Hi, we need a small self-driving luggage carrier for airport terminals. Our buyers are integrators who supply airports with whole service fleets. They run it from their own dispatch software over wireless LAN and service it themselves. A traveller shows a boarding pass or phone, puts in one under-seat bag, and the robot takes it through the concourse locked up. Bags go up to 15 kg, and 400 x 300 x 150 mm or 360 x 300 x 200 mm.

Keep it within 900 mm long, 480 mm deep and 650 mm high, and under 45 kg empty so two people can lift it. It travels at 1 m/s among people, so personnel detection has to reach PL d as ISO 3691-4 asks. It meets 1 in 12 ramps, 6 mm door sills, mopped floors and 5 to 40 °C. People will spill coffee on top, which must not reach the electrics, and they'll put a 10 kg bag up there too. The compartment should open by itself within 4 seconds and never push anyone with more than 50 N. Locked, it should hold against a 100 N tug, also without power. Staff must be able to get the bag out with a dead battery and push the robot aside by hand.

It's a 24 V machine that averages 100 W under way and runs 8 hours on a charge. It drives itself onto the integrators' dock, whose two sprung contacts sit 170 mm apart and each need a flat of 15 x 35 mm. We expect to build about 150 a year. It's a mid-priced product: it has to look good in a terminal, but there's no room for luxury. Materials, processes and suppliers are up to you.

## Design

## What the concourse asks

I budget 35 kg empty, but the pieces add up to about 38 kg, so I size the drive for 38 + 15 = 53 kg.

- Ramp of 1 in 12: 53 × 9.81 × 0.083 = 43 N, plus about 18.5 N of rolling drag.
- Stop from 1 m/s at 1.5 m/s² after 0.13 s of response: 0.33 + 0.13 = 0.46 m.
- Bag at the shelf's back edge: 150 N.

## Getting a 400 mm bag over the wheels

The body is an octagonal prism, 800 long, 550 high and 400 deep, 25 mm above the floor. The bag bay takes the left and middle; battery and electrics stand to the right of a partition. The shelf runs over the drive wheels. A 140 mm wheel rises 10 mm to 150, its fender starts at 152, and the shelf's top is at 166.

The bay is 471 mm wide, 366 high and, at the door plate's flange, 272 deep. The way in is 281 mm wide, so a long bag goes in end first and turns behind the fixed panel.

| Choice | Taken | Alternative | Why it loses |
|---|---|---|---|
| Bag floor | Shelf over the wheels | Low floor beside them | Only 280 mm wide: the bag must stand on end, its 300 mm side 4 mm from a moving door |
| Drive wheels | Near the middle, casters at both ends | At one end | Turning sweeps a radius of about 0.7 m, not 0.5 m |
| Motors | Inside the wheels | Geared, inboard | 97 mm from wheel to centreline, less 32 for the suspension, leaves 65 mm for motor, gearbox and brake |
| Door | Slides behind the fixed panel | Hinged | A 334 mm leaf swings out into passers-by |

## Keeping the weight on the tyres

Each wheel needs 61.5 × 0.07 / 2 = 2.2 Nm on the ramp. The hub motor gives 3 Nm steadily and 6 Nm peak, with no reducer. A spring-applied 4 Nm brake holds each wheel.

Six wheels on a rigid body would leave the driven ones hanging over a hollow, so the four casters are softly sprung and the drive wheels firmly. Each drive wheel has two springs squeezed by 23 mm at 6 N/mm, 138 N each. They hold it on its lower stop until a kerb or a knock. I estimate 355 N on the two tyres when loaded, which gives 177 N of grip at a friction of 0.5.

The wheel's load falls between its two ball bearings. At full travel it is 2 × (138 + 60) N from the springs plus 29 N of wheel and carrier, 425 N. The axle is weakest at its flats: 425 N × 51 mm over 138 mm³ is 157 MPa. Sideways scrub at a friction of 0.5 adds 213 × 70 / 138 = 108 MPa. The sharp shoulder there needs a radius, and its fatigue is to be worked out. Two posts with ball bushings guide each overhung wheel, and a 4 mm steel base plate takes the moment.

## Seeing people before touching them

A safety laser scanner looks out of each end, 161 mm above the floor. A two-channel safety relay heeds the leading one and sets its field by speed: 0.9 m at full speed, against the 0.46 m stop and about 0.7 m down a damp ramp, whose friction is to be measured. At a ramp's sharp foot, empty, the tyres brake at only (35 + 13 − 31) / 38 = 0.45 m/s², so speed must drop there until softer caster springs are in. Safety edges, cameras and ultrasonic sensors add to it. Nothing watches the flanks, so the robot turns only at creeping speed. People beside a swinging end stay unguarded until safety edges are added there.

## A door that closes gently and stays locked

The leaf travels 300 mm at 100 mm/s on four rollers. The upper pair carries it; the lower pair floats 2.5 mm each way, so the welded frame's scatter cannot jam it. A gearmotor drives it by toothed belt. Limited to 0.32 A, it gives 0.40 Nm, and 0.40 / 0.0102 m = 39 N.

The ABS leaf hangs on an aluminium plate. From 5 to 40 °C their lengths part by up to 484 × 35 × 67e-6 = 1.1 mm, so three strips of foam tape join them and shear.

A sprung bolt locks without power, and its coil draws it back. A key lock on the back lifts it by cable. A tug of 100 N bends the 4 mm bolt to 100 × 7.25 / 6.28 = 115 MPa.

## Top seams and spills

A frame with a foam gasket laps under the four top seams, and hooks hold the end covers and the front shell down on it. Six aluminium ribs carry the top. A 10 kg bag over the middle of one gives 98 × 250 / 4 over 196 mm³, or 31 MPa.

## Pieces at 150 a year

No injection mould pays at this volume.

| Pieces | Material | Process | What it asks of the shape |
|---|---|---|---|
| Front shell, rear cover | ABS, 3 mm | Vacuum formed, routed | 3° draft, generous radii |
| End covers, liner, shelf | ABS, 3 mm | Laser cut, bent hot | One constant section |
| Frame | 6063-T6 tube, 20 x 20 x 2 | Sawn, drilled, welded | Slots and wide holes elsewhere |
| Decks, brackets, partition, door plate | 5052-H32 | Laser; all but the partition folded | Flat outlines, simple bends |
| Base plate, battery tray and strap | S235, zinc plated | Laser; tray and strap folded | Little weight up high |
| Hubs, carriers, sleeves | 6061-T6 | Turned, milled | Hub's rotor and bearing seats in one chucking |
| Axles; guide posts | 42CrMo4; hardened shaft | Turned, ground | Seats left for grinding |
| Belt clamp, scanner hoods, cover hooks | PA12 | Powder printed | Hood walls of 2 mm, belt ribs of 0.8 mm |
| Lenses, windows | Acrylic | Routed or laser cut | Flat backs |
| Charging pads | Brass, nickel plated | Milled | Terminal in one piece with the pad |

Bought: motor kits, brakes, bearings, casters, gearmotor, belt, bolt, pack, computer, wheel driver, safety relay, contactors, scanners, cameras, reader and display.

## Power and leads

The 24 V, 37 Ah pack gives 888 Wh. It feeds a 30 A fuse, a keyed isolator and two contactors ahead of the wheel driver. Two brass pads on the right end's lower facet meet the dock; the pack's charge switch keeps them dead elsewhere.

Motor leads leave through the hollow axles and loop slackly to clips, so the suspension doesn't pull them. Leads from the left end run behind the back wall or under the shelf.

## Building it and getting back in

The frame is welded first. Casters on their decks follow, then both drive units on the base plate, then sensors, door, battery, electrics and bay. The harness plugs in through the open right end before the front, rear and end covers go on.

For service, each end cover comes off with six screws from outside. The right one uncovers the electrics, and both uncover the front shell's screws. Behind the rear cover, one strap screw frees the battery.

## Against the brief

| Target | Verdict |
|---|---|
| Bag sizes | Room met: 471 x 366 x 272 mm bay; a bag standing 300 mm high has 246 mm of way in, against 200, but the turn is to be tried |
| 15 kg | Met: with the bag at the back edge the back load cells share 150 × 196 / 106 = 277 N; each is rated 1,000 N |
| 900 x 480 x 650 mm | Met: 816 x 437 x 575 mm over safety edges and stop buttons; support rollers may take the depth to 480 mm |
| 45 kg | Met: 35 kg budgeted, about 38 kg summed without harness |
| 1 m/s | Met: 820°/s on a 140 mm wheel |
| Ramp of 1 in 12 | Torque met: 2.2 of 3 Nm; grip missed at a sharp foot, where an estimated 70 N stay on the tyres when empty: 35 N of grip against up to 31 + 13 = 44 N of slope and drag. The casters need softer springs; their rate is to be worked out, as the left end will sink further. Their 10 mm of rise is to be checked too: with casters 285 mm ahead of the tyres and 195 mm behind, the foot takes 285 / 12 × 195 / 480 = 9.6 mm |
| 6 mm sill | To be tested; the ball bushings' shock rating must be confirmed |
| 24 V, 100 W, 8 h | Missed: 0.9 × 888 / 100 = 8.0 h when new, with no reserve for ageing: 6.4 h at 80% of capacity. The 100 W also leaves out the motors' losses in rolling. The pack must hold over 1,110 Wh; room for it is to be checked |
| PL d | To be validated, once the scanners are lowered, the flanks guarded and failure rates worked out |
| Opening in 4 s, 50 N | Time met: about 3.2 s with the bolt; steady push 39 N, peak on impact to be tested |
| 100 N tug when locked | To be tested |
| Bag out with a dead battery | Key lock and cable free the door; the push that back-drives its gearmotor is to be tested, and the flat leaf needs a grip |
| Pushed aside by hand | Met with charge, by a key switch that opens the brakes; missed with a dead pack, when it must be dragged with about 115 N. The brakes need a hand release, cabled to the back; room for it is to be checked |
| Spills, mopped floors, 5 to 40 °C | To be tested |
| 10 kg on top | Met over the ribs: 31 MPa, against a yield of at least 160; between them and across the seams, to be tested |
| Dock | Met: pads 170 mm apart, with whole flats of 17 x 37 mm; through holes would break them, so each pad's two M3 holes end blind, 1.5 mm below the face |
| Mid price | Not costed |
| Wireless dispatch, boarding pass or phone | Computer, antenna and barcode and NFC reader are in; the link to the integrators' software is to be agreed and tested |

Trade-offs, the first two still to be cured:

- The body is narrow and tall. Empty, it overturns at a side push of 373 × (120 − 12) / 575 = 70 N at the top, so nobody may lean on it. Travellers will, so support rollers must stand outside the tyres, at most 240 mm from the middle, half the depth allowed: up to 373 × (240 − 12) / 575 = 148 N. Whether that is enough, and clear of sills and feet, is to be tested.
- A full load lowers the left end by 1 to 1.5°, and by more on softer caster springs. At 1.5° the right scanner's beam, 0.9 m out, is 161 + 31 = 192 mm high, barely under ISO 3691-4's 200 mm lying test body. So the scanners must sit lower.
- A stop button on the back alone is out of reach from the access side. So a second one, in series with it, stands left of the doorway, 13 mm clear of the locked door's tongue. A bag swung in carelessly may press it.
- The scanner's head has about 2 mm round it, so its data sheet must be checked before ordering.

Still missing from the model below, and holding up its release: support rollers, brake release, softer caster springs, lower scanners, flank edges, a larger pack, the leaf's grip and the axle's radius.

design.py (build123d, millimetres) builds the pieces and their assembly, and ends with product, the parts list, where each made piece names the folder of its shop programs. Its other words: bodies: what moves as one, the first standing still; joins: how the copies of a body hold; joints: a tree, each at 0 in the pose drawn; stops: copies that meet at the end of a range; couples: gears, screws, belts and cables; rolls: how it runs on the floor; springs: their two ends; cables: drawn only; order: each copy with the way it comes from, and how far; show: about six seconds of the product at work; along: threaded on before the wire is fixed; carries: the load of its use; yearly: how many are made in a year; spec: the ratings, loads, sizes and flows of such a product; drives: what moves each axis; tools: tool points with their payload. Part 1 of 4:

FILE: design.py
from functools import cache
from math import copysign, cos, degrees, hypot, radians, sin, sqrt, tan

from build123d import *


# ---- Body. On the access face a place is (x, height above the body's middle) and a level lies forward of the seam.
LENGTH, HEIGHT, DEPTH = 800, 550, 400
CLEARANCE = 25  # under the covers
MID, TOP = CLEARANCE + HEIGHT / 2, CLEARANCE + HEIGHT
FACET_X, FACET_Z, CORNER_R = 78, 180, 36
WALL, DRAFT = 3, 3  # ABS skin and its draft
SEAM_X, SEAM_Y, SEAM_GAP = 277, 150, 1
CAP = DEPTH / 2 - SEAM_Y  # depth of front shell and rear cover
REAR_EDGE_R, FRONT_EDGE_R, BLEND_R = 32, 18, 7

# ---- Access face
RIGHT_CREST, PAD_LEVEL, PANEL_LEVEL, JAMB_LEVEL = 46, 39, 37, 31
STEP_X = -12  # where the full left rim gives way to the chamfered right rim
CHAMFER_FROM, CHAMFER_TOP, CHAMFER_FACET, CHAMFER_END, CREST_R = 5, 27, 16, 11, 8
LEFT_RIM, LEFT_RIM_TOP, RIM_TOP, RIM_FACET, RIM_END = 23, 29, 52, 29, 22
LEFT_RIM_SLOPE, RIM_SLOPE, PAD_SLOPE = 25, 40, 60
BAY_RIGHT, BAY_CUT, BAY_R = 34, 32, 20  # sunk field round the doorway
DOORWAY_LEFT, DOORWAY_RIGHT, DOORWAY_HALF, DOORWAY_SIDE = -295, 20, 233, 82
DOORWAY_CUT_LEFT, DOORWAY_CUT_RIGHT, DOORWAY_R = 62, 26, 8
JAMB_WIDTH, JAMB_DEPTH = 9, 10  # ring that narrows the gap to the leaf to less than a finger
JAMB_POST_W, JAMB_FOOT, JAMB_FOOT_EDGE = 13, (-10, 259), 7  # steel right side of that ring, and the feet at its ends
PANEL_X, PAD_W, PAD_H, PAD_CUT, PAD_R = 226, 226, 384, 40, 70
ROUND_D, ROUND_TOP_D, ROUND_EDGE, ROUND_H = 190, 160, 2, 8
CENTRE_AF, CENTRE_R, CENTRE_T = 96, 6, 4
CENTRE_SEAT, LIGHT_HOLE = 3, 80
CHEVRON_W, CHEVRON_BAR, CHEVRON_RISE, CHEVRON_FROM, CHEVRON_PITCH, CHEVRON_R = 74, 19, 19, 92, 27, 4
CHEVRON_MID = CHEVRON_FROM + (CHEVRON_PITCH + CHEVRON_RISE + CHEVRON_BAR) / 2
LENS_W, LENS_H, LENS_FLANGE, LENS_PROUD, LENS_PLAY = 88, 78, 2, 1, 0.4
DISPLAY_AT, DISPLAY_W, DISPLAY_H = (68, 180), 83, 53
BUTTON_AT, BUTTON_D = (66, 124), 28
ACCESS_STOP_AT = (-338, 0)  # second stop button, in the sunken field beside the doorway, clear of the leaf and its tongue
READER_AT, READER_W, READER_LEFT_H, READER_RIGHT_H = (63, -3), 52, 86, 120
TRIM, BEZEL, TRIM_R = 2, 4, 2  # windows and their bezels
LEDGE, TRIM_PLAY = 4, 0.2

# ---- Door
LEAF_TIP, LEAF_W, LEAF_HALF, LEAF_SIDE, LEAF_CUT, LEAF_TAIL_CUT, LEAF_R = -52, 334, 242, 116, 45, 28, 10
TONGUE_OUT, TONGUE_SIZE = 12, 12
TONGUE_DEPTH, TONGUE_FOOT, TONGUE_HOLE = 13.5, 40, 7
LEAF_Y, DOOR_SHUT, DOOR_OPEN = -162.5, -250, 50  # face of the hanger, behind the leaf; travel from where it stands
LEAF_T, TAPE_T, TAPE_W, TAPE_L, TAPE_X = 2.5, 0.5, 12, 400, (50, 170, 290)  # strips of foam tape let the leaf grow with heat on its hanger, so the door stays flat
HANGER_T, HANGER_INSET, HANGER_EDGE = 3, 10, 8  # plate that backs the whole leaf
ROLLER_D, ROLLER_W, ROLLER_STAND, ROLLER_X, ROLLER_STUD = 16, 5, 5, (66, 280), 4.5
TRACK_Z, TRACK_FLOAT = (248, -223), 2.5  # the door hangs on its upper rollers; the lower ones float each way by more than frame and decks scatter
TRACK_BACK, TRACK_WALL, TRACK_LIP, TRACK_MOUTH, TRACK_PLAY, BUFFER_L, STOP_HEAD = 4, 2, 1.5, 12, 0.5, 12, 7
DOOR_ENDS = ((LEAF_TIP + ROLLER_X[0] + DOOR_SHUT - ROLLER_D / 2, -1), (LEAF_TIP + ROLLER_X[1] + DOOR_OPEN + ROLLER_D / 2, 1))  # faces of the buffers, and their ways
TRACK_SUNK, TRACK_STOPS = [-40, 165], [x + way * (BUFFER_L + STOP_HEAD / 2) for x, way in DOOR_ENDS]  # the end screws' heads back the buffers
TRACK_FROM, TRACK_TO, TRACK_HOLES = TRACK_STOPS[0] - 6.5, TRACK_STOPS[1] + 6.5, TRACK_SUNK + TRACK_STOPS
PULLEY_X, IDLER_X, PULLEY_D, PULLEY_TEETH, BELT_T, BELT_W, BELT_Y = 370, 22, 19, 32, 1.4, 6, -153.5  # GT2 belt
HOLDER_X, HOLDER_W, HOLDER_T, HOLDER_TOP, HOLDER_PITCH, HOLDER_SCREW_Y = LEAF_W + 14, 18, 10, 25, 10, -4
BELT_PITCH, RIB_W, RIB_H, CLAMP_CAP_T, HEEL_W, JAW_SCREW_Z, TAB_TOP = 2, 0.8, 0.7, 4, 1.5, 1, 1
MOTOR_D, MOTOR_L, MOTOR_PCD, SHAFT_D, SHAFT_FLAT = 28, 78, 22, 6, 2.5
BOLT_D, BOLT_Y, BOLT_STROKE, LATCH_T, LATCH_HOLES = 4, -155.5, 8, 3, ((-5, 18), (5, 38))
SOLENOID_TOP, YOKE_FROM, YOKE_TO, THUMB_TAB = 46, 62, 76, 12
BOLT_X, BOLT_TIP = LEAF_TIP + DOOR_SHUT - TONGUE_OUT / 2, TONGUE_SIZE / 2 + 2.5
DOOR_PLATE_FROM, DOOR_PLATE_TOP, FENDER_Z, FENDER_TO = 8, 534, 152, -72
EDGE_FLANGE, STAY_X, STAY_W, STAY_SLOT = 20, 24, 14, 9
END_SWITCH_Z = HOLDER_TOP + 3

# ---- Frame and decks
TUBE, TUBE_WALL, TUBE_R = 20, 2, 1  # square aluminium tube
HOOP_X, FRAME_Y, FRAME_TOP = (-308, 188, 308), 145, 558
POST_Y, FRAME_X = FRAME_Y - TUBE / 2, HOOP_X[2] + TUBE / 2
BASE_Z, BASE_T, BASE_X, BASE_Y = CLEARANCE + WALL, 4, 297, 148
BASE_CORNER, BASE_EDGE = 2, 0.3
DECK_Z, DECK_T, DECK_FLANGE = 90, 3, 23
DECK_SPANS = ((-FRAME_X, -14), (148, FRAME_X))
PILLARS = [(x, side * y) for x, y in ((-265, 25), (-35, 110), (160, 75), (265, 25)) for side in (-1, 1)]
PILLAR_L = DECK_Z - DECK_T - BASE_Z - BASE_T
FOOT_Y = 30  # M6 between decks and frame
UPRIGHT_FROM, UPRIGHT_TO = DECK_Z + TUBE, FRAME_TOP - TUBE
UPRIGHT_MID = (UPRIGHT_FROM + UPRIGHT_TO) / 2
FACE_Z = [UPRIGHT_MID + dz for dz in (-120, -40, 40, 120)]  # rivet nuts toward front or back
LATCH_Z, BOLT_LEVEL = FACE_Z[1::2], -BOLT_Y - FRAME_Y - LATCH_T
OUTER_Z = [UPRIGHT_MID + dz for dz in (-145, 145)]  # rivet nuts toward the ends
INNER_Z = [UPRIGHT_MID + dz for dz in (-100, 100)]  # rivet nuts toward the bay
RAIL_TOP, RAIL_FROM, RAIL_TO = 152, HOOP_X[0] + TUBE / 2, HOOP_X[1] - TUBE / 2  # shelf rails
CLEAR = {3: 3.4, 4: 4.5, 5: 5.5, 6: 6.6}  # ISO 273 clearance holes
WIDE = {4: 5, 5: 6, 6: 7}  # holes that take up the scatter of welding and forming
HEAD_HOLE = {4: 8.5, 6: 10.5}  # lets a head through a tube's wall
RIVET_NUT = {4: (6, 11), 6: (9, 14)}  # hole and length
CLINCH_HOLE, STANDOFF_HOLE, SINK = {4: 5.4, 5: 6.4}, {3: 4.2, 4: 7.1}, 2.24  # self-clinching parts; ISO 10642 head over d

# ---- Wheels. Along a wheel's axis, 0 is its outer face.
WHEEL_X, WHEEL_D, WHEEL_W, WHEEL_Y = 65, 140, 45, 120
AXLE_Z = WHEEL_D / 2
HUB_D, HUB_BORE, HUB_FLOOR, HUB_PCD, HUB_SCREWS = 118, 104, 12, 111, 6
COVER_SPIGOT, COVER_T, NOSE_D, NOSE_END, NOSE_AF, NOSE_FLAT = 3, 4, 40, 59, 36, 7
OUTER_BEARING, INNER_BEARING, SEAL = (12, 28, 8), (15, 32, 9), (15, 24, 5)  # 6001, 6002, DIN 3760 seal
INNER_BEARING_Z, OUTER_BEARING_Z = WHEEL_W - COVER_SPIGOT, HUB_FLOOR - OUTER_BEARING[2]
WAVE_D, WAVE_T = 16, 0.7  # wave washer behind the outer bearing, as fitted; it takes up the scatter of hub, cover and axle
ROTOR_Z, ROTOR_W, STATOR_BORE, STATOR_SEAT = 14, 24, 20, 12
KEY_W, KEY_L, KEY_DEPTH, LEAD_SLOT = 6, 10, 3.5, (28.5, 41.5)  # DIN 6885 key; way out for the motor lead
AXLE_D, AXLE_AF, AXLE_BORE, AXLE_SHOULDER, AXLE_END = 12, 10, 6, 70.5, 104
BRAKE_D, BRAKE_PCD, BRAKE_PLATE_T, EAR_PITCH, EAR_W = 80, 70, 3, 100, 16
CARRIER_L, CARRIER_W, CARRIER_T, LEAD_IN = 116, 32, 12, 0.3
CLAMP_L, CLAMP_H, CLAMP_GAP, CLAMP_SCREWS = 34, 17, 0.3, 23
GUIDE_Y = WHEEL_Y + WHEEL_W / 2 - AXLE_SHOULDER - BRAKE_PLATE_T - CARRIER_W / 2
GUIDE_D, GUIDE_PITCH, TRAVEL = 12, 66, 10
BLOCK_L, BLOCK_W, BLOCK_T, BLOCK_SEAT, STOP_T, BLOCK_SCREWS = 96, 29, 8, 4, 3, 28
SLEEVE_D, SLEEVE_BORE, SLEEVE_L, COLLAR_D, COLLAR_T, BUSH_L = 23, 19, 58, 30, 2, 28  # two KH1228 ball bushings in each sleeve
# The springs, 138 N each, hold a drive wheel down on its stop up to 305 N. So the two tyres carry the robot and its bag, keep it upright
# and grip in step with the load; they give only to a kerb or a knock.
SPRING_D, SPRING_WIRE, SPRING_COILS, SPRING_FREE = 30, 3, 7, 70
CARRIER_Z = AXLE_Z - AXLE_AF / 2 - CARRIER_T
LOWER_SEAT = BASE_Z + BASE_T + BLOCK_T
SLEEVE_Z = LOWER_SEAT + STOP_T
UPPER_SEAT = SLEEVE_Z + SLEEVE_L + TRAVEL + STOP_T
GUIDE_L = UPPER_SEAT - LOWER_SEAT + 2 * BLOCK_SEAT
JACK_L, THIN_NUT = 35, {4: (7, 2.2), 6: (10, 3)}  # a set screw in each shelf rail is run down on its drive unit and locked; ISO 4035 nuts
SPRING_Z = CARRIER_Z + CARRIER_T + COLLAR_T
CLIP_X, CLIP_Y, CLIP_DROP = HOOP_X[1] - 5, (-77, -22, 22, 77), 9  # hold the wheels' leads under the middle cross bar
CASTER_X, CASTER_Y, CASTER_D, CASTER_TRAIL, CASTER_WELL = 240, 94, 65, 20, 112  # they swivel inside the decks' flanges at any height
CASTER_PLATE, CASTER_HOLES, CASTER_DROOP, CASTER_RISE = (80, 54), (66, 40), 6, 10  # sprung: they keep the body level and ride up a sill

# ---- Luggage bay
SHELF_TOP, SHELF_FRONT, SHELF_LIP, SHELF_R, SHELF_GAP = 166, -104, 9, 3, 5
SHELF_PLATE_T, CELL_D, CELL_X = 3, 22, (-230, 110)
CELL_H = SHELF_TOP - WALL - SHELF_PLATE_T - RAIL_TOP
BAY_Y = FRAME_Y - 2
KICK_T, KICK_TOP, KICK_RIGHT, KICK_SCREWS = 1.5, 151, -15, (-260, -50)
MAT_T = 3
LINER_FROM, LINER_TOP, LINER_R, LINER_LEG, LINER_SCREWS = 160, 535, 25, 62, (90, 486)
BACK_T, HATCH = 2, (200, 296, 500)  # back wall and its service hatch (left, right, top)
PLATE_T = 2  # partition, door plate and end brackets

# ---- Fixing of the covers
BOSS_D, INSERT_D, INSERT_L, BOSS_HOLE = 16, 5, 8, 12
SEAT, SEAT_PLAY = 1, 0.3  # routed seats that place the bosses and bezels on the front shell
ROOF_SCREW_X, SKIRT_X, SKIRT_Y = (-230, 0, 230), 288, 26
FRONT_BOSS_X, FRONT_BOSS_Z = 353, 70
END_POST_PITCH, END_POST_AF, END_POST_THREAD, END_POST_DRILL = (262, 100), 10, 12, 15
RIB_T, RIB_PITCH, RIBS = 6, 104, 6  # carry a hand or a bag on the top cover
ROOF_T, ROOF_Z, ROOF_LAP, ROOF_WINDOW = 2, FRAME_TOP + 10, 9, (528, 244)  # frame that laps under the four top seams; its upper face
GASKET_W, GASKET_T = 12, 6  # foam between that frame and the seams, squeezed to 4
HOOK_W, HOOK_ROOT, HOOK_REACH, HOOK_T, HOOK_PLAY, ROOF_HOOKS = 40, 10, 10, 3, 0.3, (-230, -140, -50)
BOARD_BOSS_D, BOARD_BOSS_L, PILOT_D = 12, 9, 2.3
SPACER_L = DEPTH / 2 - WALL - FRAME_Y - BACK_T

# ---- Sensors and contacts on the ends; a slot is (width, height, distance down the lower facet)
SCAN_SLOT, CAMERA_SLOT, PANE_LAP = (220, 22, 49), (92, 26, 92), 7
HOOD_T, HOOD_THROATS, HOOD_FLARE, HOOD_NOTCH, HOOD_Z = 2, (52, 60), 22, 20, (150, 172)
SONAR_D, SONAR_Y, SONAR_Z = 20, 90, 265  # in the nose, looking level
BUMPER_L, BUMPER_W, BUMPER_T, BUMPER_LEAD_Y = 340, 24, 8, 100
BUMPER_Z, BUMPER_DOWN = 226, 145  # one edge leads on the nose and one meets feet under it
CHARGE_Y, CHARGE_DOWN, CHARGE_PAD, CHARGE_BLOCK, CHARGE_SEAT = 85, 98, (20, 40, 6), (34, 54, 7), 3  # on the right end, which drives into the dock
PAD_POST, PAD_SCREWS, PAD_CHAMFER, PAD_THREAD = 10, 28, 1.5, 3.5
CAMERA_Z, CAMERA_HOLES = 120, 45
SCANNER_W, SCANNER_H, SCANNER_HOLES, SCANNER_THREAD = 80, 95, (26, 60), 10  # safety laser scanner, IEC 61496 type 3, with four M5 in its base
SCAN_HEAD_D, SCAN_TIP_D, SCAN_HEAD_L = 58, 46, 38  # its optical head, whose beam runs along the middle of the hood
SCANNER_AXIS, SCANNER_Z, SCANNER_PLAY = 26, 238, 0.5  # its axis, from the uprights; height of its base; play each side in the bracket's window
SCANNER_FLANGE, PLUG_SLOT = (48, 180), (30, 32)  # reach and width of the flange that it hangs under, and of the slot for its plugs

# ---- Rear cover; a place is (x, depth below the body's middle)
STOP_AT, RESET_AT, ISOLATOR_AT, RELEASE_AT, SWITCH_HOLE = (248, -115), (248, -55), (248, 0), (248, -175), 22.4  # 22 mm panel switches
LOCK_AT, BOWDEN_D, BOWDEN_R = (-338, -104), 4, 25  # key lock that draws the door's bolt by a Bowden cable
FAN_AT, FAN_HOLES, FAN_T, SPEAKER_AT, VENT_AT, VENT_W, VENT_PITCH = (248, 80), 50, 15, (60, 0), (100, -130), 5, 10

# ---- Battery, and the electrics on the partition; a place there is (y, z)
BATTERY_X, BATTERY, TRAY_T, TRAY_H, STRAP_W, STRAP_Y = 254, (80, 220, 155), 1.5, 25, 20, 128
TRAY_LUG_X, TRAY_LUG_W = 28, 18  # two lugs keep the pack out of the door's way
TERMINAL_X = 29  # the pack's shrouded sockets stand well aside of its strap
HOOK_Y, HOOK_Z, PAD_T, PAD_SQUEEZED = 141.5, 10, 5, 3.5  # slot that takes the strap's front foot; foam under the strap
STANDOFF_L, BOARD_T = 8, 1.6
ELECTRICS = {  # place, and spacing of the M3 holes
    "Wheel driver": [((-42, 300), (142, 60))], "Contactor": [((80, 300), (56, 0)), ((80, 342), (56, 0))],
    "Fuse holder": [((80, 265), (62, 0))], "Control board": [((-58, 398), (112, 72))], "Power board": [((65, 414), (92, 84))],
    "Computer": [((-58, 484), (112, 50))], "Mounting rail": [((65, 496), (0, 48))]}
BOARD_EDGE, BOARD_HOLE, BOARD_R = 4, 3.2, 2
FACE_BOARD_AT, FACE_BOARD_HOLES, LIGHT_HOLES, LIGHT_H = (72, -140), (58, 82), (104, 0), 60
SOCKETS = {  # where leads plug in, in each part's own coordinates: place and the way out
    "Battery": {n: ((TERMINAL_X, y, BATTERY[2] + 6), "+z") for n, y in (("plus", 90), ("minus", 50), ("charge plus", 10), ("charge minus", -30), ("data", -90))},
    "Fuse holder": {n: ((x, y, 24), "+z") for n, x, y in (("in", -15, 7), ("out", 15, 7), ("charge in", 15, -7), ("charge out", -15, -7))},
    "Contactor": {"in": ((13, 8, 48), "+z"), "out": ((-13, 8, 48), "+z"), "coil": ((0, -11, 48), "+z"), "tap": ((13, -5, 48), "+z")},
    "Wheel driver": {**{n: ((x, -38, 34), "+z") for n, x in (("near motor", -30), ("far motor", 10))},
                     **{n: ((55, y, 34), "+z") for n, y in (("plus", 30), ("minus", -15), ("tap", 5))}, "CAN": ((-50, 38, 34), "+z"), "stop": ((30, 38, 34), "+z"),
                     "speed": ((46, 38, 34), "+z")},
    "Computer": {**{n: ((x, -22, 41), "+z") for n, x in (("left scanner", -42), ("left camera", -25), ("right scanner", -8), ("right camera", 9), ("control", 26), ("supply", 43))},
                 "antenna": ((20, 22, 41), "+z"), "speaker": ((42, 22, 41), "+z")},
    "Safety relay": {n: ((14 * k - 35, y, 80), "+z") for y, row in ((12, ("right bumper", "left bumper", "left scanner", "reset", "stop", "speed")),
                                                                  (-12, ("status", "driver", "right scanner", "supply", "coil 1", "coil 2"))) for k, n in enumerate(row)},
    "Power board": {n: ((x, y, BOARD_T + 7), "+z") for n, x, y in (
        ("plus", 43.5, -22.4), ("minus", 43.5, -29.6), ("relay", 31, 12), ("release", 17, 12), ("control", 3, 12), ("fan", -16, 12), ("computer", -32, 11),
        ("near brake", -30, -40), ("far brake", -18, -40))},
    "Control board": {n: ((x, y, BOARD_T + 7), "+z") for n, x, y in (
        ("door motor", -42, 33), ("shut switch", -26, 33), ("open switch", -14, 33), ("latch", -2, 33), ("computer", 12, 33), ("status", 27, 33), ("supply", 41, 33),
        ("face", -43, -33), ("CAN", -29, -33), ("battery", -16, -33), *((f"sonar {k + 1}", 14 * k - 1, -33) for k in range(4)),
        *((f"cell {k + 1}", 14 * k - 1, -22) for k in range(4)))},
    "Face board": {**{n: ((x, 44, BOARD_T + 2), "+y") for n, x in (("reader", -16), ("button", 0), ("display", 16))},
                   **{n: ((32, y, BOARD_T + 2), "+x") for n, y in (("light 1", 26), ("light 2", 12), ("light 3", -2), ("control", -22))}},
    "Light board": {"in": ((-55, -16, BOARD_T + 2), "-x")},
    "Display": {"in": ((47, -10, -3.5), "+x")}, "Reader": {"in": ((0, -38, -6), "-y")}, "Blue button": {"in": ((12, 0, -13), "+x")},
    "Stop button": {"in": ((0, 0, -48), "-z"), "loop": ((0, -6, -48), "-z")}, "Reset button": {"in": ((0, 0, -38), "-z")}, "Release switch": {"in": ((0, 0, -38), "-z")},
    "Release lock": {"in": ((0, 0, -38), "-z")},
    "Isolator": {"in": ((-6, 0, -48), "-z"), "out": ((6, 0, -48), "-z")},
    "Fan": {"in": ((0, -26, -18), "-z")}, "Speaker": {"in": ((0, 0, -21), "-z")}, "Antenna": {"in": ((-22, 0, -4), "-z")},
    "Scanner": {"in": ((0, -10, 3), "+z"), "field": ((0, 10, 3), "+z")},
    "Depth camera": {"in": ((12, 48, 0), "+y")}, "Sonar": {"in": ((0, 0, -15), "-z")},
    "Bumper": {"in": ((BUMPER_LEAD_Y, 0, -6), "-z"), "loop": ((-BUMPER_LEAD_Y, 0, -6), "-z")},
    "Load cell": {"in": ((0, CELL_D / 2 + 3, CELL_H / 2), "+y")},
    "Door motor": {"in": ((0, 0, -MOTOR_L - 3), "-z")}, "End switch": {"in": ((0, 10, 3), "+y")},
    "Solenoid": {"in": ((-11, 40, 7), "-x"), "release": ((0, YOKE_TO + 3, BOLT_LEVEL), "+y")},
    "Brake": {"in": ((0, BRAKE_D / 2 + 3, AXLE_SHOULDER - 5), "+y")}, "Terminal screw": {"in": ((0, 0, 2.2), "+z")},
    "Axle": {"in": ((0, 0, AXLE_END), "+z")}}
WAYS = {sign + axis: Vector(*[float(sign + "1") * (axis == a) for a in "xyz"]) for sign in "+-" for axis in "xyz"}


# ---- Outlines

def octagon(left, right, half, side, cut_left, cut_right):
    """Corners of an eight-sided outline, anticlockwise from the lower right."""
    return [(right - cut_right, -half), (right, -side), (right, side), (right - cut_right, half),
            (left + cut_left, half), (left, side), (left, -side), (left + cut_left, -half)]


def inset(corners, by):
    """The outline with each side moved to its left; by is one size, or one for each side."""
    lines = []
    for (x0, y0), (x1, y1), d in zip(corners, corners[1:] + corners[:1], by if isinstance(by, list) else [by] * len(corners)):
        n = hypot(x1 - x0, y1 - y0)
        a, b = (y0 - y1) / n, (x1 - x0) / n
        lines.append((a, b, a * x0 + b * y0 + d))
    return [((c * e - b * f) / (a * e - b * d), (a * f - c * d) / (a * e - b * d)) for (a, b, c), (d, e, f) in zip(lines[-1:] + lines, lines)]


def oblong(left, right, low, high):
    return [(left, low), (right, low), (right, high), (left, high)]


def centred(w, h, at=(0, 0)):
    return oblong(at[0] - w / 2, at[0] + w / 2, at[1] - h / 2, at[1] + h / 2)


def grid(spacing, at=(0, 0)):
    """The corners of a hole pattern: four, or two if one spacing is 0."""
    return sorted(set(centred(*spacing, at)))


def ring(d, count, first=0):
    return [(d / 2 * cos(radians(first + 360 * k / count)), d / 2 * sin(radians(first + 360 * k / count))) for k in range(count)]


def rounded(corners, radius, z=0):
    """A flat face with rounded corners."""
    with BuildSketch() as sketch:
        Polygon(*corners, align=None)
        if radius:
            fillet(sketch.vertices(), radius)
    face = sketch.sketch.face()
    return Pos(0, 0, z) * (face if face.normal_at().Z > 0 else -face)


def slot(length, width, at, turn=0):
    with BuildSketch() as sketch, Locations(at):
        SlotOverall(length, width, rotation=turn)
    return sketch.sketch.face()


def folded(path, t, r):
    """Section of a sheet whose outside follows path, turning left, with inside bend radius r; a right turn folds back."""
    runs = [(Vector(*b) - Vector(*a)).normalized() for a, b in zip(path, path[1:])]
    left = [Vector(-run.Y, run.X) for run in runs]
    inner = [Vector(*p) + (a + b) * (t / (1 + a.dot(b))) for p, a, b in zip(path, left[:1] + left, left + left[-1:])]
    with BuildSketch() as sketch:
        Polygon(*path, *[(p.X, p.Y) for p in reversed(inner)], align=None)
        for p, q, a, b in zip(path[1:], inner[1:], runs, runs[1:]):
            for corner, radius in zip((Vector(*p), q), (r + t, r) if a.cross(b).Z > 0 else (r, r + t)):
                fillet(sketch.vertices().sort_by_distance(corner)[0], radius)
    return sketch.sketch.face()


def contour(profile):
    """The (diameter, z) points of a turned profile; a third number chamfers that corner."""
    points = []
    for before, (d, z, *c), after in zip(profile[-1:] + profile, profile, profile[1:] + profile[:1]):
        for other in (before, after) if c else ():
            run = hypot((other[0] - d) / 2, other[1] - z)
            points.append((d + (other[0] - d) * c[0] / run, z + (other[1] - z) * c[0] / run))
        points += [] if c else [(d, z)]
    return points


OUTLINE = octagon(-LENGTH / 2, LENGTH / 2, HEIGHT / 2, HEIGHT / 2 - FACET_Z, FACET_X, FACET_X)
DOORWAY = octagon(DOORWAY_LEFT, DOORWAY_RIGHT, DOORWAY_HALF, DOORWAY_SIDE, DOORWAY_CUT_LEFT, DOORWAY_CUT_RIGHT)
PAD = octagon(PANEL_X - PAD_W / 2, PANEL_X + PAD_W / 2, PAD_H / 2, PAD_H / 6, PAD_CUT, PAD_CUT)
READER = [(-READER_W / 2, -READER_LEFT_H / 2), (READER_W / 2, -READER_RIGHT_H / 2), (READER_W / 2, READER_RIGHT_H / 2), (-READER_W / 2, READER_LEFT_H / 2)]
DISPLAY = centred(DISPLAY_W, DISPLAY_H)
CENTRE = ring(2 * CENTRE_AF / sqrt(3), 6, 30)
CHEVRONS = [[(-CHEVRON_W / 2, y), (0, y + CHEVRON_RISE), (CHEVRON_W / 2, y), (CHEVRON_W / 2, y + CHEVRON_BAR), (0, y + CHEVRON_RISE + CHEVRON_BAR),
             (-CHEVRON_W / 2, y + CHEVRON_BAR)] for y in (CHEVRON_FROM - CHEVRON_MID, CHEVRON_FROM - CHEVRON_MID + CHEVRON_PITCH)]
LENS_PLACES = [Pos(PANEL_X, 0) * Rot(0, 0, turn) * Pos(0, CHEVRON_MID) for turn in (0, 180)]
FACET = Plane((LENGTH / 2, 0, FACET_Z - HEIGHT / 2), x_dir=(0, 1, 0), z_dir=(FACET_Z, 0, -FACET_X))  # lower facet of an end cover
NOSE = Plane((LENGTH / 2, 0, -MID), x_dir=(0, 1, 0), z_dir=(1, 0, 0))  # its upright face; a place there is (y, height above the floor)
CASTERS = grid((2 * CASTER_X, 2 * CASTER_Y))
GUIDES = grid((GUIDE_PITCH, 0))
EARS = grid((EAR_PITCH, 0), (0, CARRIER_Z + CARRIER_T / 2 - AXLE_Z))
JAMB_FEET = grid((0, 2 * JAMB_FOOT[1]), (JAMB_FOOT[0], 0))
END_POSTS = grid(END_POST_PITCH, (0, MID))
SCANNER_SCREWS = grid(SCANNER_HOLES, (SCANNER_AXIS, 0))
SONARS = grid((2 * SONAR_Y, 0), (0, SONAR_Z))
CONTACTS = grid((2 * CHARGE_Y, 0), (0, -CHARGE_DOWN))
ROOF = [(x, y) for x in ROOF_SCREW_X for y in (-POST_Y, POST_Y)]
LIGHT_AT = [(PANEL_X, y) for y in (CHEVRON_MID, 0, -CHEVRON_MID)]
REAR_SCREWS = [(x, z) for x in HOOP_X for z in (FACE_Z[0], FACE_Z[3])]
DOOR_PLATE_SCREWS = [(HOOP_X[1], FACE_Z[k]) for k in (0, 2, 3)] + [(HOOP_X[2], FACE_Z[k]) for k in (1, 2)]
STANDOFFS = [(name, hole) for name, places in ELECTRICS.items() for at, spacing in places for hole in grid(spacing, at)]


# ---- Features, added to or cut from the piece that is being built

def pad(face, z0, z1, mode=Mode.ADD, on=Plane.XY):
    extrude(on.offset(z0) * face, z1 - z0, dir=on.z_dir, mode=mode)


def pocket(face, z0, z1, on=Plane.XY):
    pad(face, z0, z1, Mode.SUBTRACT, on)


def block(x0, x1, y0, y1, z0, z1, mode=Mode.ADD):
    with Locations((x0, y0, z0)):
        Box(x1 - x0, y1 - y0, z1 - z0, align=Align.MIN, mode=mode)


def pins(d, points, z0, z1, mode=Mode.ADD, on=Plane.XY):
    with Locations([on.location * Pos(x, y, (z0 + z1) / 2) for x, y in points]):
        Cylinder(d / 2, z1 - z0, mode=mode)


def holes(d, points, z0, z1, on=Plane.XY):
    pins(d, points, z0, z1, Mode.SUBTRACT, on)


def countersinks(size, points, z, depth, on=Plane.XY):
    """Holes for ISO 10642 screws whose heads lie flush at z."""
    holes(CLEAR[size], points, z - depth, z, on)
    with Locations([on.location * Pos(x, y, z) for x, y in points]):
        Cone(0, SINK * size / 2, SINK * size / 2, align=(Align.CENTER, Align.CENTER, Align.MAX), mode=Mode.SUBTRACT)


def turned(profile, mode=Mode.ADD):
    revolve(Plane.XZ * rounded([(d / 2, z) for d, z in contour(profile)], 0), Axis.Z, mode=mode)


def sockets(name, size=7, depth=3.5):
    """The keyed sockets of a bought unit."""
    for point, way in SOCKETS[name].values():
        pad(rounded(octagon(-size / 2, size / 2, size / 2, size / 4, 0.5, size / 4), 0), -depth, 0, on=Plane(point, z_dir=WAYS[way]))


# ---- Covers

def sloped(corners, radius, level, angle, low, high):
    """A body whose outline lies at level and which narrows upward by angle."""
    faces = [rounded(inset(corners, d), radius - d, z) for z in (low, high) for d in [(z - level) * tan(radians(angle))]]
    return Solid.make_loft([face.outer_wire() for face in faces], ruled=True)


@cache
def cap_form(edge_r, depth=0, low=0):
    """The drafted, round-edged octagon of both caps as a solid, depth under the skin, from level low."""
    shrink = depth + low * tan(radians(DRAFT))
    with BuildPart() as form:
        extrude(rounded(inset(OUTLINE, shrink), CORNER_R - shrink, low), CAP - depth - low, dir=(0, 0, 1), taper=DRAFT)
        fillet(form.faces().sort_by(Axis.Z)[-1].edges(), edge_r - depth)
    return form.part


@cache
def front_form(depth=0, low=0):
    """The sculpted access face as a solid, depth under the skin, from level low."""
    def grown(corners, radius, level, angle, z0, z1):
        by = copysign(depth / cos(radians(angle)), angle)
        return sloped(inset(corners, by), radius - by, level, angle, z0, z1)

    rise = RIGHT_CREST - CHAMFER_FROM
    runs = [CHAMFER_FACET, CHAMFER_END, CHAMFER_FACET, CHAMFER_TOP] * 2
    panel = inset(OUTLINE, [RIM_FACET, RIM_END, RIM_FACET, RIM_TOP] + [LENGTH / 8] * 3 + [RIM_TOP])
    bay = inset(octagon(-LENGTH / 2, BAY_RIGHT + LEFT_RIM, HEIGHT / 2, HEIGHT / 2 - FACET_Z, FACET_X, BAY_CUT), ([LEFT_RIM] * 3 + [LEFT_RIM_TOP]) * 2)
    sections = [rounded(inset(OUTLINE, [run * (z - CHAMFER_FROM) / rise + depth * hypot(1, run / rise) for run in runs]), r - depth, z)
                for z, r in ((-15, CORNER_R + 4), (RIGHT_CREST - depth, CORNER_R - 8))]
    step = Plane((STEP_X - depth * sqrt(2), 0, CAP), z_dir=(-1, 0, -1))
    with BuildPart() as left_rim:
        add(cap_form(FRONT_EDGE_R, depth, low))
        split(bisect_by=step)
        fillet([edge for edge in left_rim.faces().filter_by(step)[0].edges() if edge.center().Z > low + 1], BLEND_R - depth)
    floor = PANEL_LEVEL - depth
    with BuildPart() as bay_lip:
        add(grown(bay, BAY_R, CAP, -LEFT_RIM_SLOPE, JAMB_LEVEL - depth, floor + 1))
        pad(rounded(centred(2 * LENGTH, 2 * HEIGHT), 0), floor, floor + 2)
        fillet(bay_lip.faces().filter_by_position(Axis.Z, floor - 0.01, floor + 0.01)[0].inner_wires()[0].edges(), BLEND_R - depth)
        add(grown(panel, BAY_R, RIGHT_CREST, -RIM_SLOPE, JAMB_LEVEL - depth, floor + 1), mode=Mode.INTERSECT)
    with BuildPart() as raised_pad:
        add(grown(PAD, PAD_R, PANEL_LEVEL, PAD_SLOPE, floor - 1, PAD_LEVEL - depth))
        fillet(raised_pad.faces().sort_by(Axis.Z)[-1].edges(), BLEND_R - depth)
    with BuildPart() as form:
        loft(sections, ruled=True)
        fillet(form.faces().sort_by(Axis.Z)[-1].edges(), CREST_R - depth)
        add(cap_form(FRONT_EDGE_R, depth, low), mode=Mode.INTERSECT)
        fillet([edge for edge in form.edges(Select.NEW) if edge.center().Z > low + 1], BLEND_R - depth)
        add(grown(panel, BAY_R, RIGHT_CREST, -RIM_SLOPE, floor, CAP + 1), mode=Mode.SUBTRACT)
        fillet(form.faces().sort_by(Axis.Z)[-1].inner_wires()[0].edges(), BLEND_R - depth)
        add(bay_lip.part, mode=Mode.SUBTRACT)
        add(left_rim.part)
        add(grown(bay, BAY_R, CAP, -LEFT_RIM_SLOPE, JAMB_LEVEL - depth, CAP + 1), mode=Mode.SUBTRACT)
        add(raised_pad.part)
    return form.part


def front_openings():
    return [rounded(DOORWAY, DOORWAY_R), Pos(DISPLAY_AT) * rounded(inset(DISPLAY, LEDGE), LEDGE), Pos(READER_AT) * rounded(inset(READER, LEDGE), LEDGE),
            *[Pos(place) * Face(Wire.make_circle(SWITCH_HOLE / 2)) for place in (BUTTON_AT, ACCESS_STOP_AT)], Pos(PANEL_X, 0) * Face(Wire.make_circle(LIGHT_HOLE / 2)),
            *[place * rounded(chevron, CHEVRON_R) for place in LENS_PLACES for chevron in CHEVRONS]]


def bezel_seats():
    return [Pos(place) * rounded(inset(corners, -BEZEL - SEAT_PLAY / 2), TRIM_R + BEZEL) for place, corners in ((DISPLAY_AT, DISPLAY), (READER_AT, READER))]


BOSS_SEATS = [  # diameter, level of the floor and places of the seats inside the front shell
    (d + SEAT_PLAY, level - WALL + SEAT, places) for d, level, places in (
        (BOSS_D, JAMB_LEVEL, grid((0, 2 * FRONT_BOSS_Z), (-FRONT_BOSS_X, 0))), (BOSS_D, PANEL_LEVEL, grid((0, 2 * FRONT_BOSS_Z), (FRONT_BOSS_X, 0))),
        (BOARD_BOSS_D, PAD_LEVEL, [hole for place in LIGHT_AT for hole in grid(LIGHT_HOLES, place)]), (BOARD_BOSS_D, PANEL_LEVEL, grid(FACE_BOARD_HOLES, FACE_BOARD_AT)))]


def make_front_shell():
    with BuildPart() as shell:
        add(front_form())
        add(front_form(WALL, -1), mode=Mode.SUBTRACT)
        pocket(Sketch(front_openings()), JAMB_LEVEL - 2 * WALL, CAP)
        pocket(Sketch(bezel_seats()), PANEL_LEVEL - SEAT, PANEL_LEVEL + SEAT)
        for d, level, places in BOSS_SEATS:
            holes(d, places, level - 2 * SEAT, level)
    return shell.part


def rear_openings():
    """Switch holes, fan grille, speaker grille and air outlet"""
    with BuildSketch() as sketch:
        with Locations(STOP_AT, RESET_AT, ISOLATOR_AT, RELEASE_AT, LOCK_AT):
            Circle(SWITCH_HOLE / 2)
        with Locations([(x, MID - z) for x, z in REAR_SCREWS] + grid((FAN_HOLES, FAN_HOLES), FAN_AT)):
            Circle(WIDE[4] / 2)
        for at, count, length in ((FAN_AT, 4, 50), (SPEAKER_AT, 3, 26), (VENT_AT, 9, 50)):
            with Locations(at), GridLocations(VENT_PITCH, 0, count, 1):
                SlotOverall(length, VENT_W, rotation=90)
    return sketch.sketch.faces()


def make_rear_cover():
    with BuildPart() as cover:
        add(cap_form(REAR_EDGE_R))
        add(cap_form(REAR_EDGE_R, WALL, -1), mode=Mode.SUBTRACT)
        pocket(Sketch(rear_openings()), CAP - 2 * WALL, CAP)
    return cover.part


def make_end_cover(contacts=False):
    """Screwed on from outside, so it comes off first."""
    edge, half = SEAM_X + SEAM_GAP / 2, SEAM_Y - SEAM_GAP
    with BuildPart() as cover:
        pad(folded([(edge, -HEIGHT / 2), *OUTLINE[:4], (edge, HEIGHT / 2)], WALL, CORNER_R - WALL), -half, half, on=Plane.XZ)
        for w, h, down in (SCAN_SLOT, CAMERA_SLOT):
            pocket(rounded(centred(w, h, (0, -down)), 6), -WALL, 0, FACET)
        holes(SONAR_D, SONARS, -WALL, 0, NOSE)
        holes(WIDE[4], END_POSTS, -WALL, 0, NOSE)
        for face, level in ((NOSE, BUMPER_Z), (FACET, -BUMPER_DOWN)):
            holes(12, grid((2 * BUMPER_LEAD_Y, 0), (0, level)), -WALL, 0, face)
        holes(WIDE[4], grid((0, 2 * SKIRT_Y), (SKIRT_X, 0)), -HEIGHT / 2, WALL - HEIGHT / 2)
        holes(CASTER_WELL, grid((0, 2 * CASTER_Y), (CASTER_X, 0)), -HEIGHT / 2, WALL - HEIGHT / 2)
        if contacts:
            holes(PAD_POST + 0.5, CONTACTS, -WALL, 0, FACET)
            holes(CLEAR[3], [hole for place in CONTACTS for hole in grid((0, PAD_SCREWS), place)], -WALL, 0, FACET)
    return cover.part


def make_dock_cover():
    """The right end's cover, with the holes of the charging contacts."""
    return make_end_cover(contacts=True)


def plate(corners, radius, t, *cuts):
    """A flat piece: its outline, less inner outlines."""
    with BuildPart() as piece:
        pad(rounded(corners, radius), 0, t)
        for cut in cuts:
            pocket(cut, 0, t)
    return piece.part


def make_top_cover():
    return plate(centred(2 * SEAM_X - SEAM_GAP, 2 * (SEAM_Y - SEAM_GAP)), 1, WALL)


def make_roof_rib():
    """Its low ends lie between the top rails and the roof frame."""
    neck = ROOF_WINDOW[1] / 2 - 0.3
    side = [(FRAME_Y, 0), (FRAME_Y, ROOF_Z - ROOF_T - FRAME_TOP), (neck, ROOF_Z - ROOF_T - FRAME_TOP), (neck, TOP - WALL - FRAME_TOP)]
    with BuildPart() as rib:
        pad(rounded(side + [(-y, z) for y, z in reversed(side)], 0), 0, RIB_T)
    return rib.part


SEAMS = centred(2 * SEAM_X, 2 * SEAM_Y)
GASKET_EDGES = [(inset(SEAMS, -GASKET_W / 2), 3), (inset(SEAMS, GASKET_W / 2), 2)]  # corners and their radius, outside and inside


def make_roof_frame():
    with BuildPart() as frame:
        add(plate(inset(SEAMS, -ROOF_LAP), 3, ROOF_T, rounded(centred(*ROOF_WINDOW), 1)))
        holes(STANDOFF_HOLE[4], ROOF, 0, ROOF_T)
    return frame.part


def make_roof_gasket():
    return plate(*GASKET_EDGES[0], GASKET_T, rounded(*GASKET_EDGES[1]))


def make_cover_hook():
    """Bonded under a cover, whose seam lies at x = 0; its tongue slides under the roof frame."""
    root, tip, under = ROOF_LAP + 1, ROOF_LAP - HOOK_REACH, ROOF_Z - ROOF_T - HOOK_PLAY - (TOP - WALL)
    with BuildPart() as hook:
        pad(rounded([(root, 0), (root, under), (tip + 4, under), (tip, under - HOOK_T / 2), (tip, under - HOOK_T), (root + HOOK_ROOT, under - HOOK_T), (root + HOOK_ROOT, 0)], 0),
            -HOOK_W / 2, HOOK_W / 2, on=Plane.XZ)
    return hook.part


def make_jamb_ring():
    with BuildPart() as jamb:
        add(plate(inset(DOORWAY, -JAMB_WIDTH), DOORWAY_R + JAMB_WIDTH, JAMB_DEPTH, rounded(DOORWAY, DOORWAY_R)))
        block(JAMB_FOOT[0] - JAMB_FOOT_EDGE - TRIM_PLAY, LENGTH, -HEIGHT, HEIGHT, 0, JAMB_DEPTH, Mode.SUBTRACT)
    return jamb.part


def make_jamb_post():
    """Backs the jamb from top to bottom. Its feet are set to bear on the upper track and on the left deck, so a push cannot lay it on the leaf."""
    (x, y), edge = JAMB_FOOT, JAMB_FOOT_EDGE
    side = [(DOORWAY_RIGHT + JAMB_POST_W, DOORWAY_SIDE), (0, y + edge), (x - edge, y + edge)]
    with BuildPart() as post:
        add(plate(side + [(x, -y) for x, y in reversed(side)], 3, JAMB_DEPTH, rounded(DOORWAY, DOORWAY_R)))
        holes(4, JAMB_FEET, 0, JAMB_DEPTH)
    return post.part


def make_round_panel():
    with BuildPart() as panel:
        turned([(LIGHT_HOLE, 0), (ROUND_D, 0), (ROUND_D, ROUND_EDGE), (ROUND_TOP_D, ROUND_H), (LIGHT_HOLE, ROUND_H)])
        pocket(rounded(CENTRE, CENTRE_R), ROUND_H - CENTRE_SEAT, ROUND_H)
    return panel.part


def make_centre_lens():
    return plate(inset(CENTRE, TRIM_PLAY), CENTRE_R, CENTRE_T)


def lens_bars():
    return [rounded(inset(chevron, LENS_PLAY), CHEVRON_R) for chevron in CHEVRONS]


def make_chevron_lens():
    with BuildPart() as lens:
        pad(rounded(centred(LENS_W, LENS_H), 4), -LENS_FLANGE, 0)
        pad(Sketch(lens_bars()), 0, WALL + LENS_PROUD)
    return lens.part


def make_display_window():
    return plate(DISPLAY, TRIM_R, TRIM)


def make_reader_window():
    return plate(READER, TRIM_R, TRIM)


def make_display_bezel():
    return plate(inset(DISPLAY, -BEZEL), TRIM_R + BEZEL, TRIM, rounded(inset(DISPLAY, -TRIM_PLAY), TRIM_R))

def make_reader_bezel():
    return plate(inset(READER, -BEZEL), TRIM_R + BEZEL, TRIM, rounded(inset(READER, -TRIM_PLAY), TRIM_R))


def make_sensor_pane():
    """Window behind the camera's slot"""
    w, h, down = CAMERA_SLOT
    return plate(centred(w + 2 * PANE_LAP, h + 2 * PANE_LAP, (0, -down)), 3, TRIM)


def make_scan_hood():
    """Bonded behind the open slot, it slides over the scanner's head and keeps fingers and litter out of the body; nothing stands in the beam"""
    (w, h, down), (low, high) = SCAN_SLOT, [z - MID for z in HOOD_Z]
    axis = FRAME_X + SCANNER_AXIS
    side = [(axis, HOOD_THROATS[1] / 2), (axis + HOOD_FLARE, w / 2 + 1), (LENGTH / 2, w / 2 + 1)]
    funnel = [(x, -y) for x, y in side] + side[::-1]
    with BuildPart() as hood:
        pad(rounded(inset(funnel, [-HOOD_T] * 5 + [-2 * HOOD_T]), 0), low - HOOD_T, high + HOOD_T)
        pad(rounded(centred(w + 2 * PANE_LAP, h + 2 * PANE_LAP, (0, -down)), 3), -WALL - HOOD_T, -WALL, on=FACET)
        pocket(rounded(funnel, 0), low, high)
        for throat, level in zip(HOOD_THROATS, (low - HOOD_T, low)):
            pocket(slot(2 * throat, throat, (axis - throat / 2, 0)), level, high + HOOD_T)
        block(axis, LENGTH / 2, -HOOD_NOTCH / 2, HOOD_NOTCH / 2, low - HOOD_T - PANE_LAP, low - HOOD_T, Mode.SUBTRACT)  # keeps the lip off the head's tip
        split(bisect_by=FACET.offset(-WALL), keep=Keep.BOTTOM)
    return hood.part


BOSSES = {  # outside, hole, length
    "Left boss": (BOSS_D, INSERT_D, SEAM_Y - FRAME_Y + JAMB_LEVEL - WALL + SEAT), "Right boss": (BOSS_D, INSERT_D, SEAM_Y - FRAME_Y + PANEL_LEVEL - WALL + SEAT),
    "Board boss": (BOARD_BOSS_D, PILOT_D, BOARD_BOSS_L + SEAT)}


def make_boss(name):
    """Bonded into its seat at the far end; short ones are drilled through."""
    d, hole, length = BOSSES[name]
    inside = [(hole, -length)] if length < 2 * BOSS_HOLE else [(hole, -BOSS_HOLE), (0, -BOSS_HOLE - 0.3 * hole), (0, -length)]
    with BuildPart() as boss:
        turned([(d, -length), (d, 0, 0.5), (hole, 0, 0.3), *inside])
    return boss.part


END_POST_L = LENGTH / 2 - WALL - FRAME_X - PLATE_T


def make_end_post():
    with BuildPart() as post:
        pad(rounded(ring(2 * END_POST_AF / sqrt(3), 6), 0), 0, END_POST_L)
        for end in (Plane.XY, Plane((0, 0, END_POST_L), z_dir=(0, 0, -1))):
            holes(4, [(0, 0)], 0, END_POST_THREAD, end)
            holes(3.3, [(0, 0)], 0, END_POST_DRILL, end)
    return post.part


CONTACT_LEVEL = CHARGE_BLOCK[2] - CHARGE_SEAT  # back of a charging pad, over the cover
PAD_POST_L = CONTACT_LEVEL + WALL + 2


def make_charge_block():
    w, h, t = CHARGE_BLOCK
    with BuildPart() as holder:
        pad(rounded(centred(w, h), 8), 0, t)
        chamfer(holder.faces().sort_by(Axis.Z)[-1].edges(), 3)
        pocket(rounded(inset(centred(*CHARGE_PAD[:2]), -0.3), 3), CONTACT_LEVEL, t)
        holes(PAD_POST + 0.5, [(0, 0)], 0, t)
        holes(CLEAR[3], grid((0, PAD_SCREWS)), 0, t)
    return holder.part


def make_charge_pad():
    """The lead's lug is clamped on the brass post, so no plastic lies in the contact; two other screws hold the pad."""
    with BuildPart() as contact:
        pad(rounded(centred(*CHARGE_PAD[:2]), 3), 0, CHARGE_PAD[2])
        chamfer(contact.faces().sort_by(Axis.Z)[-1].edges(), PAD_CHAMFER)
        pins(PAD_POST, [(0, 0)], -PAD_POST_L, 0)
        holes(3, grid((0, PAD_SCREWS)), 0, PAD_THREAD)  # blind, so the dock's contacts meet a whole flat
        holes(2.5, grid((0, PAD_SCREWS)), 0, PAD_THREAD + 1)
        holes(4, [(0, 0)], -PAD_POST_L, 0)
        holes(3.3, [(0, 0)], 0, 2)
    return contact.part


# ---- Frame. A tube lies along its own z; its holes are (z, side, diameter), each through one wall

def nut_holes(places, side, size=4):
    return [(z, side, RIVET_NUT[size][0]) for z in places]


def screw_holes(places, size, head_side, tip_side):
    return [hole for z in places for hole in ((z, head_side, HEAD_HOLE[size]), (z, tip_side, WIDE[size]))]


TUBES = {
    "Upright": (UPRIGHT_TO - UPRIGHT_FROM, [hole for side, places in (("-y", FACE_Z), ("-x", OUTER_Z), ("+x", INNER_Z))
                                            for hole in nut_holes([z - UPRIGHT_MID for z in places], side)]),
    "Top rail": (2 * FRAME_X, nut_holes(TRACK_HOLES, "-x") + nut_holes([STAY_X], "-y") + screw_holes(ROOF_SCREW_X, 4, "-y", "+y")),
    "Foot bar": (2 * FRAME_Y, nut_holes((-FOOT_Y, FOOT_Y), "-y", 6)),
    "Cross bar": (2 * (FRAME_Y - TUBE), [(0, "-y", 4)]),
    "Shelf rail": (RAIL_TO - RAIL_FROM, [(x - (RAIL_FROM + RAIL_TO) / 2, *rest) for x, *rest in
                                         nut_holes((*CELL_X, STAY_X), "+y") + nut_holes(KICK_SCREWS, "-x") + nut_holes([WHEEL_X], "+y", 6) + [(WHEEL_X, "-y", WIDE[6])]])}


def make_tube(name):
    length, drilled = TUBES[name]
    with BuildPart() as tube:
        with BuildSketch():
            RectangleRounded(TUBE, TUBE, TUBE_R)
            Rectangle(TUBE - 2 * TUBE_WALL, TUBE - 2 * TUBE_WALL, mode=Mode.SUBTRACT)
        extrude(amount=length / 2, both=True)
        for z, side, d in drilled:
            holes(d, [(0, 0)], 0, TUBE, Plane((0, 0, z), z_dir=WAYS[side]))
    return tube.part


SKIRT, BLOCK_HOLES = grid((2 * SKIRT_X, 2 * SKIRT_Y)), grid((BLOCK_SCREWS, 2 * GUIDE_Y), (WHEEL_X, 0))


def make_base_plate():
    """Steel: it takes the moment of both overhung wheels, and keeps the weight low."""
    notch = WHEEL_D / 2 - 2
    with BuildPart() as base:
        pad(rounded(centred(2 * BASE_X, 2 * BASE_Y), 0), 0, BASE_T)
        for side in (-1, 1):
            pocket(rounded(centred(2 * notch, BASE_Y, (WHEEL_X, side * (GUIDE_Y + BLOCK_W / 2 + 0.5 + BASE_Y / 2))), 6), 0, BASE_T)
        for x, y in CASTERS:
            pocket(rounded(centred(2 * CASTER_WELL, 2 * CASTER_WELL, (x + copysign(CASTER_WELL / 2, x), y + copysign(CASTER_WELL / 2, y))), CASTER_WELL / 2), 0, BASE_T)
        fillet([edge for edge in base.edges().filter_by(Axis.Z) if abs(edge.center().X) > BASE_X - 1 or abs(edge.center().Y) > BASE_Y - 1], BASE_CORNER)
        holes(HEAD_HOLE[6], grid((GUIDE_PITCH, 2 * GUIDE_Y), (WHEEL_X, 0)), 0, BASE_T)
        holes(WIDE[5], PILLARS + BLOCK_HOLES, 0, BASE_T)
        holes(CLINCH_HOLE[4], SKIRT, 0, BASE_T)
    return base.part


DECK_STUDS = [hole for at in CASTERS for hole in grid(CASTER_HOLES, at)] + PILLARS
LOWER_TRACK = [(x, MID + TRACK_Z[1] - DECK_Z) for x in TRACK_HOLES]


def deck(left, right, strap_holes=()):
    """A channel over two casters, its top at z = 0."""
    here = lambda points: [p for p in points if left < p[0] < right]
    with BuildPart() as piece:
        pad(folded([(FRAME_Y, -DECK_FLANGE), (FRAME_Y, 0), (-FRAME_Y, 0), (-FRAME_Y, -DECK_FLANGE)], DECK_T, DECK_T + 1), left, right, on=Plane.YZ)
        holes(5, here(DECK_STUDS), -DECK_T, 0)
        holes(WIDE[6], here([(x, y) for x in HOOP_X for y in (-FOOT_Y, FOOT_Y)]), -DECK_T, 0)
        holes(CLINCH_HOLE[4], here(LOWER_TRACK), FRAME_Y - DECK_T, FRAME_Y, Plane.XZ)
        if strap_holes:
            holes(CLINCH_HOLE[5], strap_holes, -DECK_T, 0)
    return piece.part


def make_left_deck():
    """A tab on its front flange backs the jamb post's lower foot."""
    x, z, right, edge = JAMB_FOOT[0], MID - JAMB_FOOT[1] - DECK_Z, DECK_SPANS[0][1], JAMB_FOOT_EDGE - 2
    tab = [(right, 6 - DECK_FLANGE), (right - 40, 6 - DECK_FLANGE), (right - 40, -DECK_FLANGE - 3), (x - 2 * edge, z - edge), (x + edge, z - edge), (x + edge, z + edge),
           (right, -DECK_FLANGE - 3)]
    with BuildPart() as piece:
        add(deck(*DECK_SPANS[0]))
        pad(rounded(tab, 2), FRAME_Y - DECK_T, FRAME_Y, on=Plane.XZ)
    return piece.part


def make_right_deck():
    return deck(*DECK_SPANS[1], grid((0, 2 * STRAP_Y), (BATTERY_X, 0)))


def make_end_bracket():
    """Its back lies on the uprights at x = 0, open between them for a hand and a straight driver; the tabs carry the front shell.
    The scanner hangs under the flange and reaches back through a window, which runs right through the bend"""
    low, top, tab, inner = OUTER_Z[0] - 12, OUTER_Z[1] + 12, FRONT_BOSS_X - FRAME_X, FRAME_Y - TUBE - 4
    side = [(50, CAMERA_Z - 12), (50, low), (FRAME_Y - 2 * PLATE_T, low), (FRAME_Y - 2 * PLATE_T, top), (inner, top), (inner, SCANNER_Z - 3 * PLATE_T)]
    (reach, width), half, tip = SCANNER_FLANGE, SCANNER_W / 2 + SCANNER_PLAY, SCANNER_Z - SCANNER_H - PLATE_T
    window = [(SCAN_TIP_D / 2, tip), (SCAN_TIP_D / 2, tip + SCAN_HEAD_L), (half, tip + SCAN_HEAD_L), (half, SCANNER_Z + 2 * PLATE_T)]
    with BuildPart() as bracket:
        pad(rounded(side + [(-y, z) for y, z in reversed(side)], 4), 0, PLATE_T, on=Plane.YZ)
        for z in (MID - FRONT_BOSS_Z, MID + FRONT_BOSS_Z):
            for turn in (1, -1):
                pad(folded([(tab + 14, turn * FRAME_Y), (0, turn * FRAME_Y), (0, turn * POST_Y)][::turn], PLATE_T, PLATE_T), z - 20, z + 20)
            holes(WIDE[4], [(tab, z)], -FRAME_Y, FRAME_Y, Plane.XZ)
        holes(WIDE[4], [(y, z) for y in (-POST_Y, POST_Y) for z in OUTER_Z], 0, PLATE_T, Plane.YZ)
        holes(4, END_POSTS, 0, PLATE_T, Plane.YZ)
        holes(CLEAR[3], grid((CAMERA_HOLES, 0), (0, CAMERA_Z)), 0, PLATE_T, Plane.YZ)
        pad(folded([(reach, SCANNER_Z + PLATE_T), (0, SCANNER_Z + PLATE_T), (0, low)], PLATE_T, PLATE_T), -width / 2, width / 2, on=Plane.XZ)
        pocket(rounded(window + [(-y, z) for y, z in reversed(window)], 1), 0, 2 * PLATE_T + 1, Plane.YZ)
        pocket(rounded(centred(2 * PLUG_SLOT[0], PLUG_SLOT[1], (reach, 0)), 4), SCANNER_Z, SCANNER_Z + PLATE_T)
        holes(CLEAR[5], SCANNER_SCREWS, SCANNER_Z, SCANNER_Z + PLATE_T)
    return bracket.part


def make_partition():
    with BuildPart() as wall:
        pad(rounded(oblong(-BAY_Y, BAY_Y, RAIL_TOP + 4, LINER_TOP), 3), 0, PLATE_T)
        holes(WIDE[4], [(y, z) for y in (-POST_Y, POST_Y) for z in INNER_Z], 0, PLATE_T)
        holes(STANDOFF_HOLE[3], [hole for _, hole in STANDOFFS], 0, PLATE_T)
        holes(CLINCH_HOLE[4], grid((2 * LINER_SCREWS[0], 0), (0, LINER_SCREWS[1])), 0, PLATE_T)
    return wall.part


def make_battery_tray():
    """The pack slides in from behind, as far as the lugs."""
    half, length = BATTERY[0] / 2 + 0.5 + TRAY_T, BATTERY[1] / 2
    front = length + 0.5 + TRAY_T
    with BuildPart() as tray:
        pad(folded([(-half, TRAY_H), (-half, 0), (half, 0), (half, TRAY_H)], TRAY_T, TRAY_T), -length, length - 2 * TRAY_T, on=Plane.XZ)
        for x in (-TRAY_LUG_X, TRAY_LUG_X):
            pad(folded([(-front, TRAY_H), (-front, 0), (0, 0)], TRAY_T, TRAY_T), x - TRAY_LUG_W / 2, x + TRAY_LUG_W / 2, on=Plane.YZ)
        pad(folded([(-HOOK_Y, HOOK_Z + 10), (-HOOK_Y, 0), (STRAP_Y + 10, 0)], TRAY_T, TRAY_T), -STRAP_W / 2 - 6, STRAP_W / 2 + 6, on=Plane.YZ)
        block(-STRAP_W / 2 - 0.5, STRAP_W / 2 + 0.5, -HOOK_Y, TRAY_T - HOOK_Y, HOOK_Z - 1, HOOK_Z + TRAY_T, Mode.SUBTRACT)
        holes(CLEAR[5], grid((0, 2 * STRAP_Y)), 0, TRAY_T)
    return tray.part


def make_battery_strap():
    """Hooks into the tray at the front, so one screw at the back frees the pack."""
    half, top = BATTERY[1] / 2 + 0.5 + TRAY_T, BATTERY[2] + PAD_SQUEEZED + TRAY_T
    with BuildPart() as strap:
        pad(folded([(STRAP_Y + 10, TRAY_T), (half, TRAY_T), (half, top), (-half, top), (-half, HOOK_Z), (-HOOK_Y - 3, HOOK_Z)], TRAY_T, TRAY_T), -STRAP_W / 2, STRAP_W / 2, on=Plane.YZ)
        holes(CLEAR[5], [(0, STRAP_Y)], 0, TRAY_T)
    return strap.part


def make_strap_pad():
    return plate(centred(STRAP_W - 4, BATTERY[1] - 20), 2, PAD_T)


# ---- Luggage bay

SHELF_LEFT, SHELF_RIGHT = RAIL_FROM + SHELF_GAP, RAIL_TO - SHELF_GAP
CELLS = [(x, y) for x in CELL_X for y in (-GUIDE_Y, GUIDE_Y)]
KICK_Y, KICK_LEFT = -GUIDE_Y - TUBE / 2, RAIL_FROM + 1


def make_shelf():
    with BuildPart() as shelf:
        pad(folded([(BAY_Y, 0), (SHELF_FRONT, 0), (SHELF_FRONT, -SHELF_LIP)], WALL, SHELF_R), SHELF_LEFT, SHELF_RIGHT, on=Plane.YZ)
    return shelf.part


def make_shelf_plate():
    with BuildPart() as piece:
        pad(rounded(oblong(SHELF_LEFT + 5, SHELF_RIGHT - 5, SHELF_FRONT + WALL + SHELF_R, BAY_Y - 5), 6), -SHELF_PLATE_T, 0)
        countersinks(3, CELLS, 0, SHELF_PLATE_T)
    return piece.part
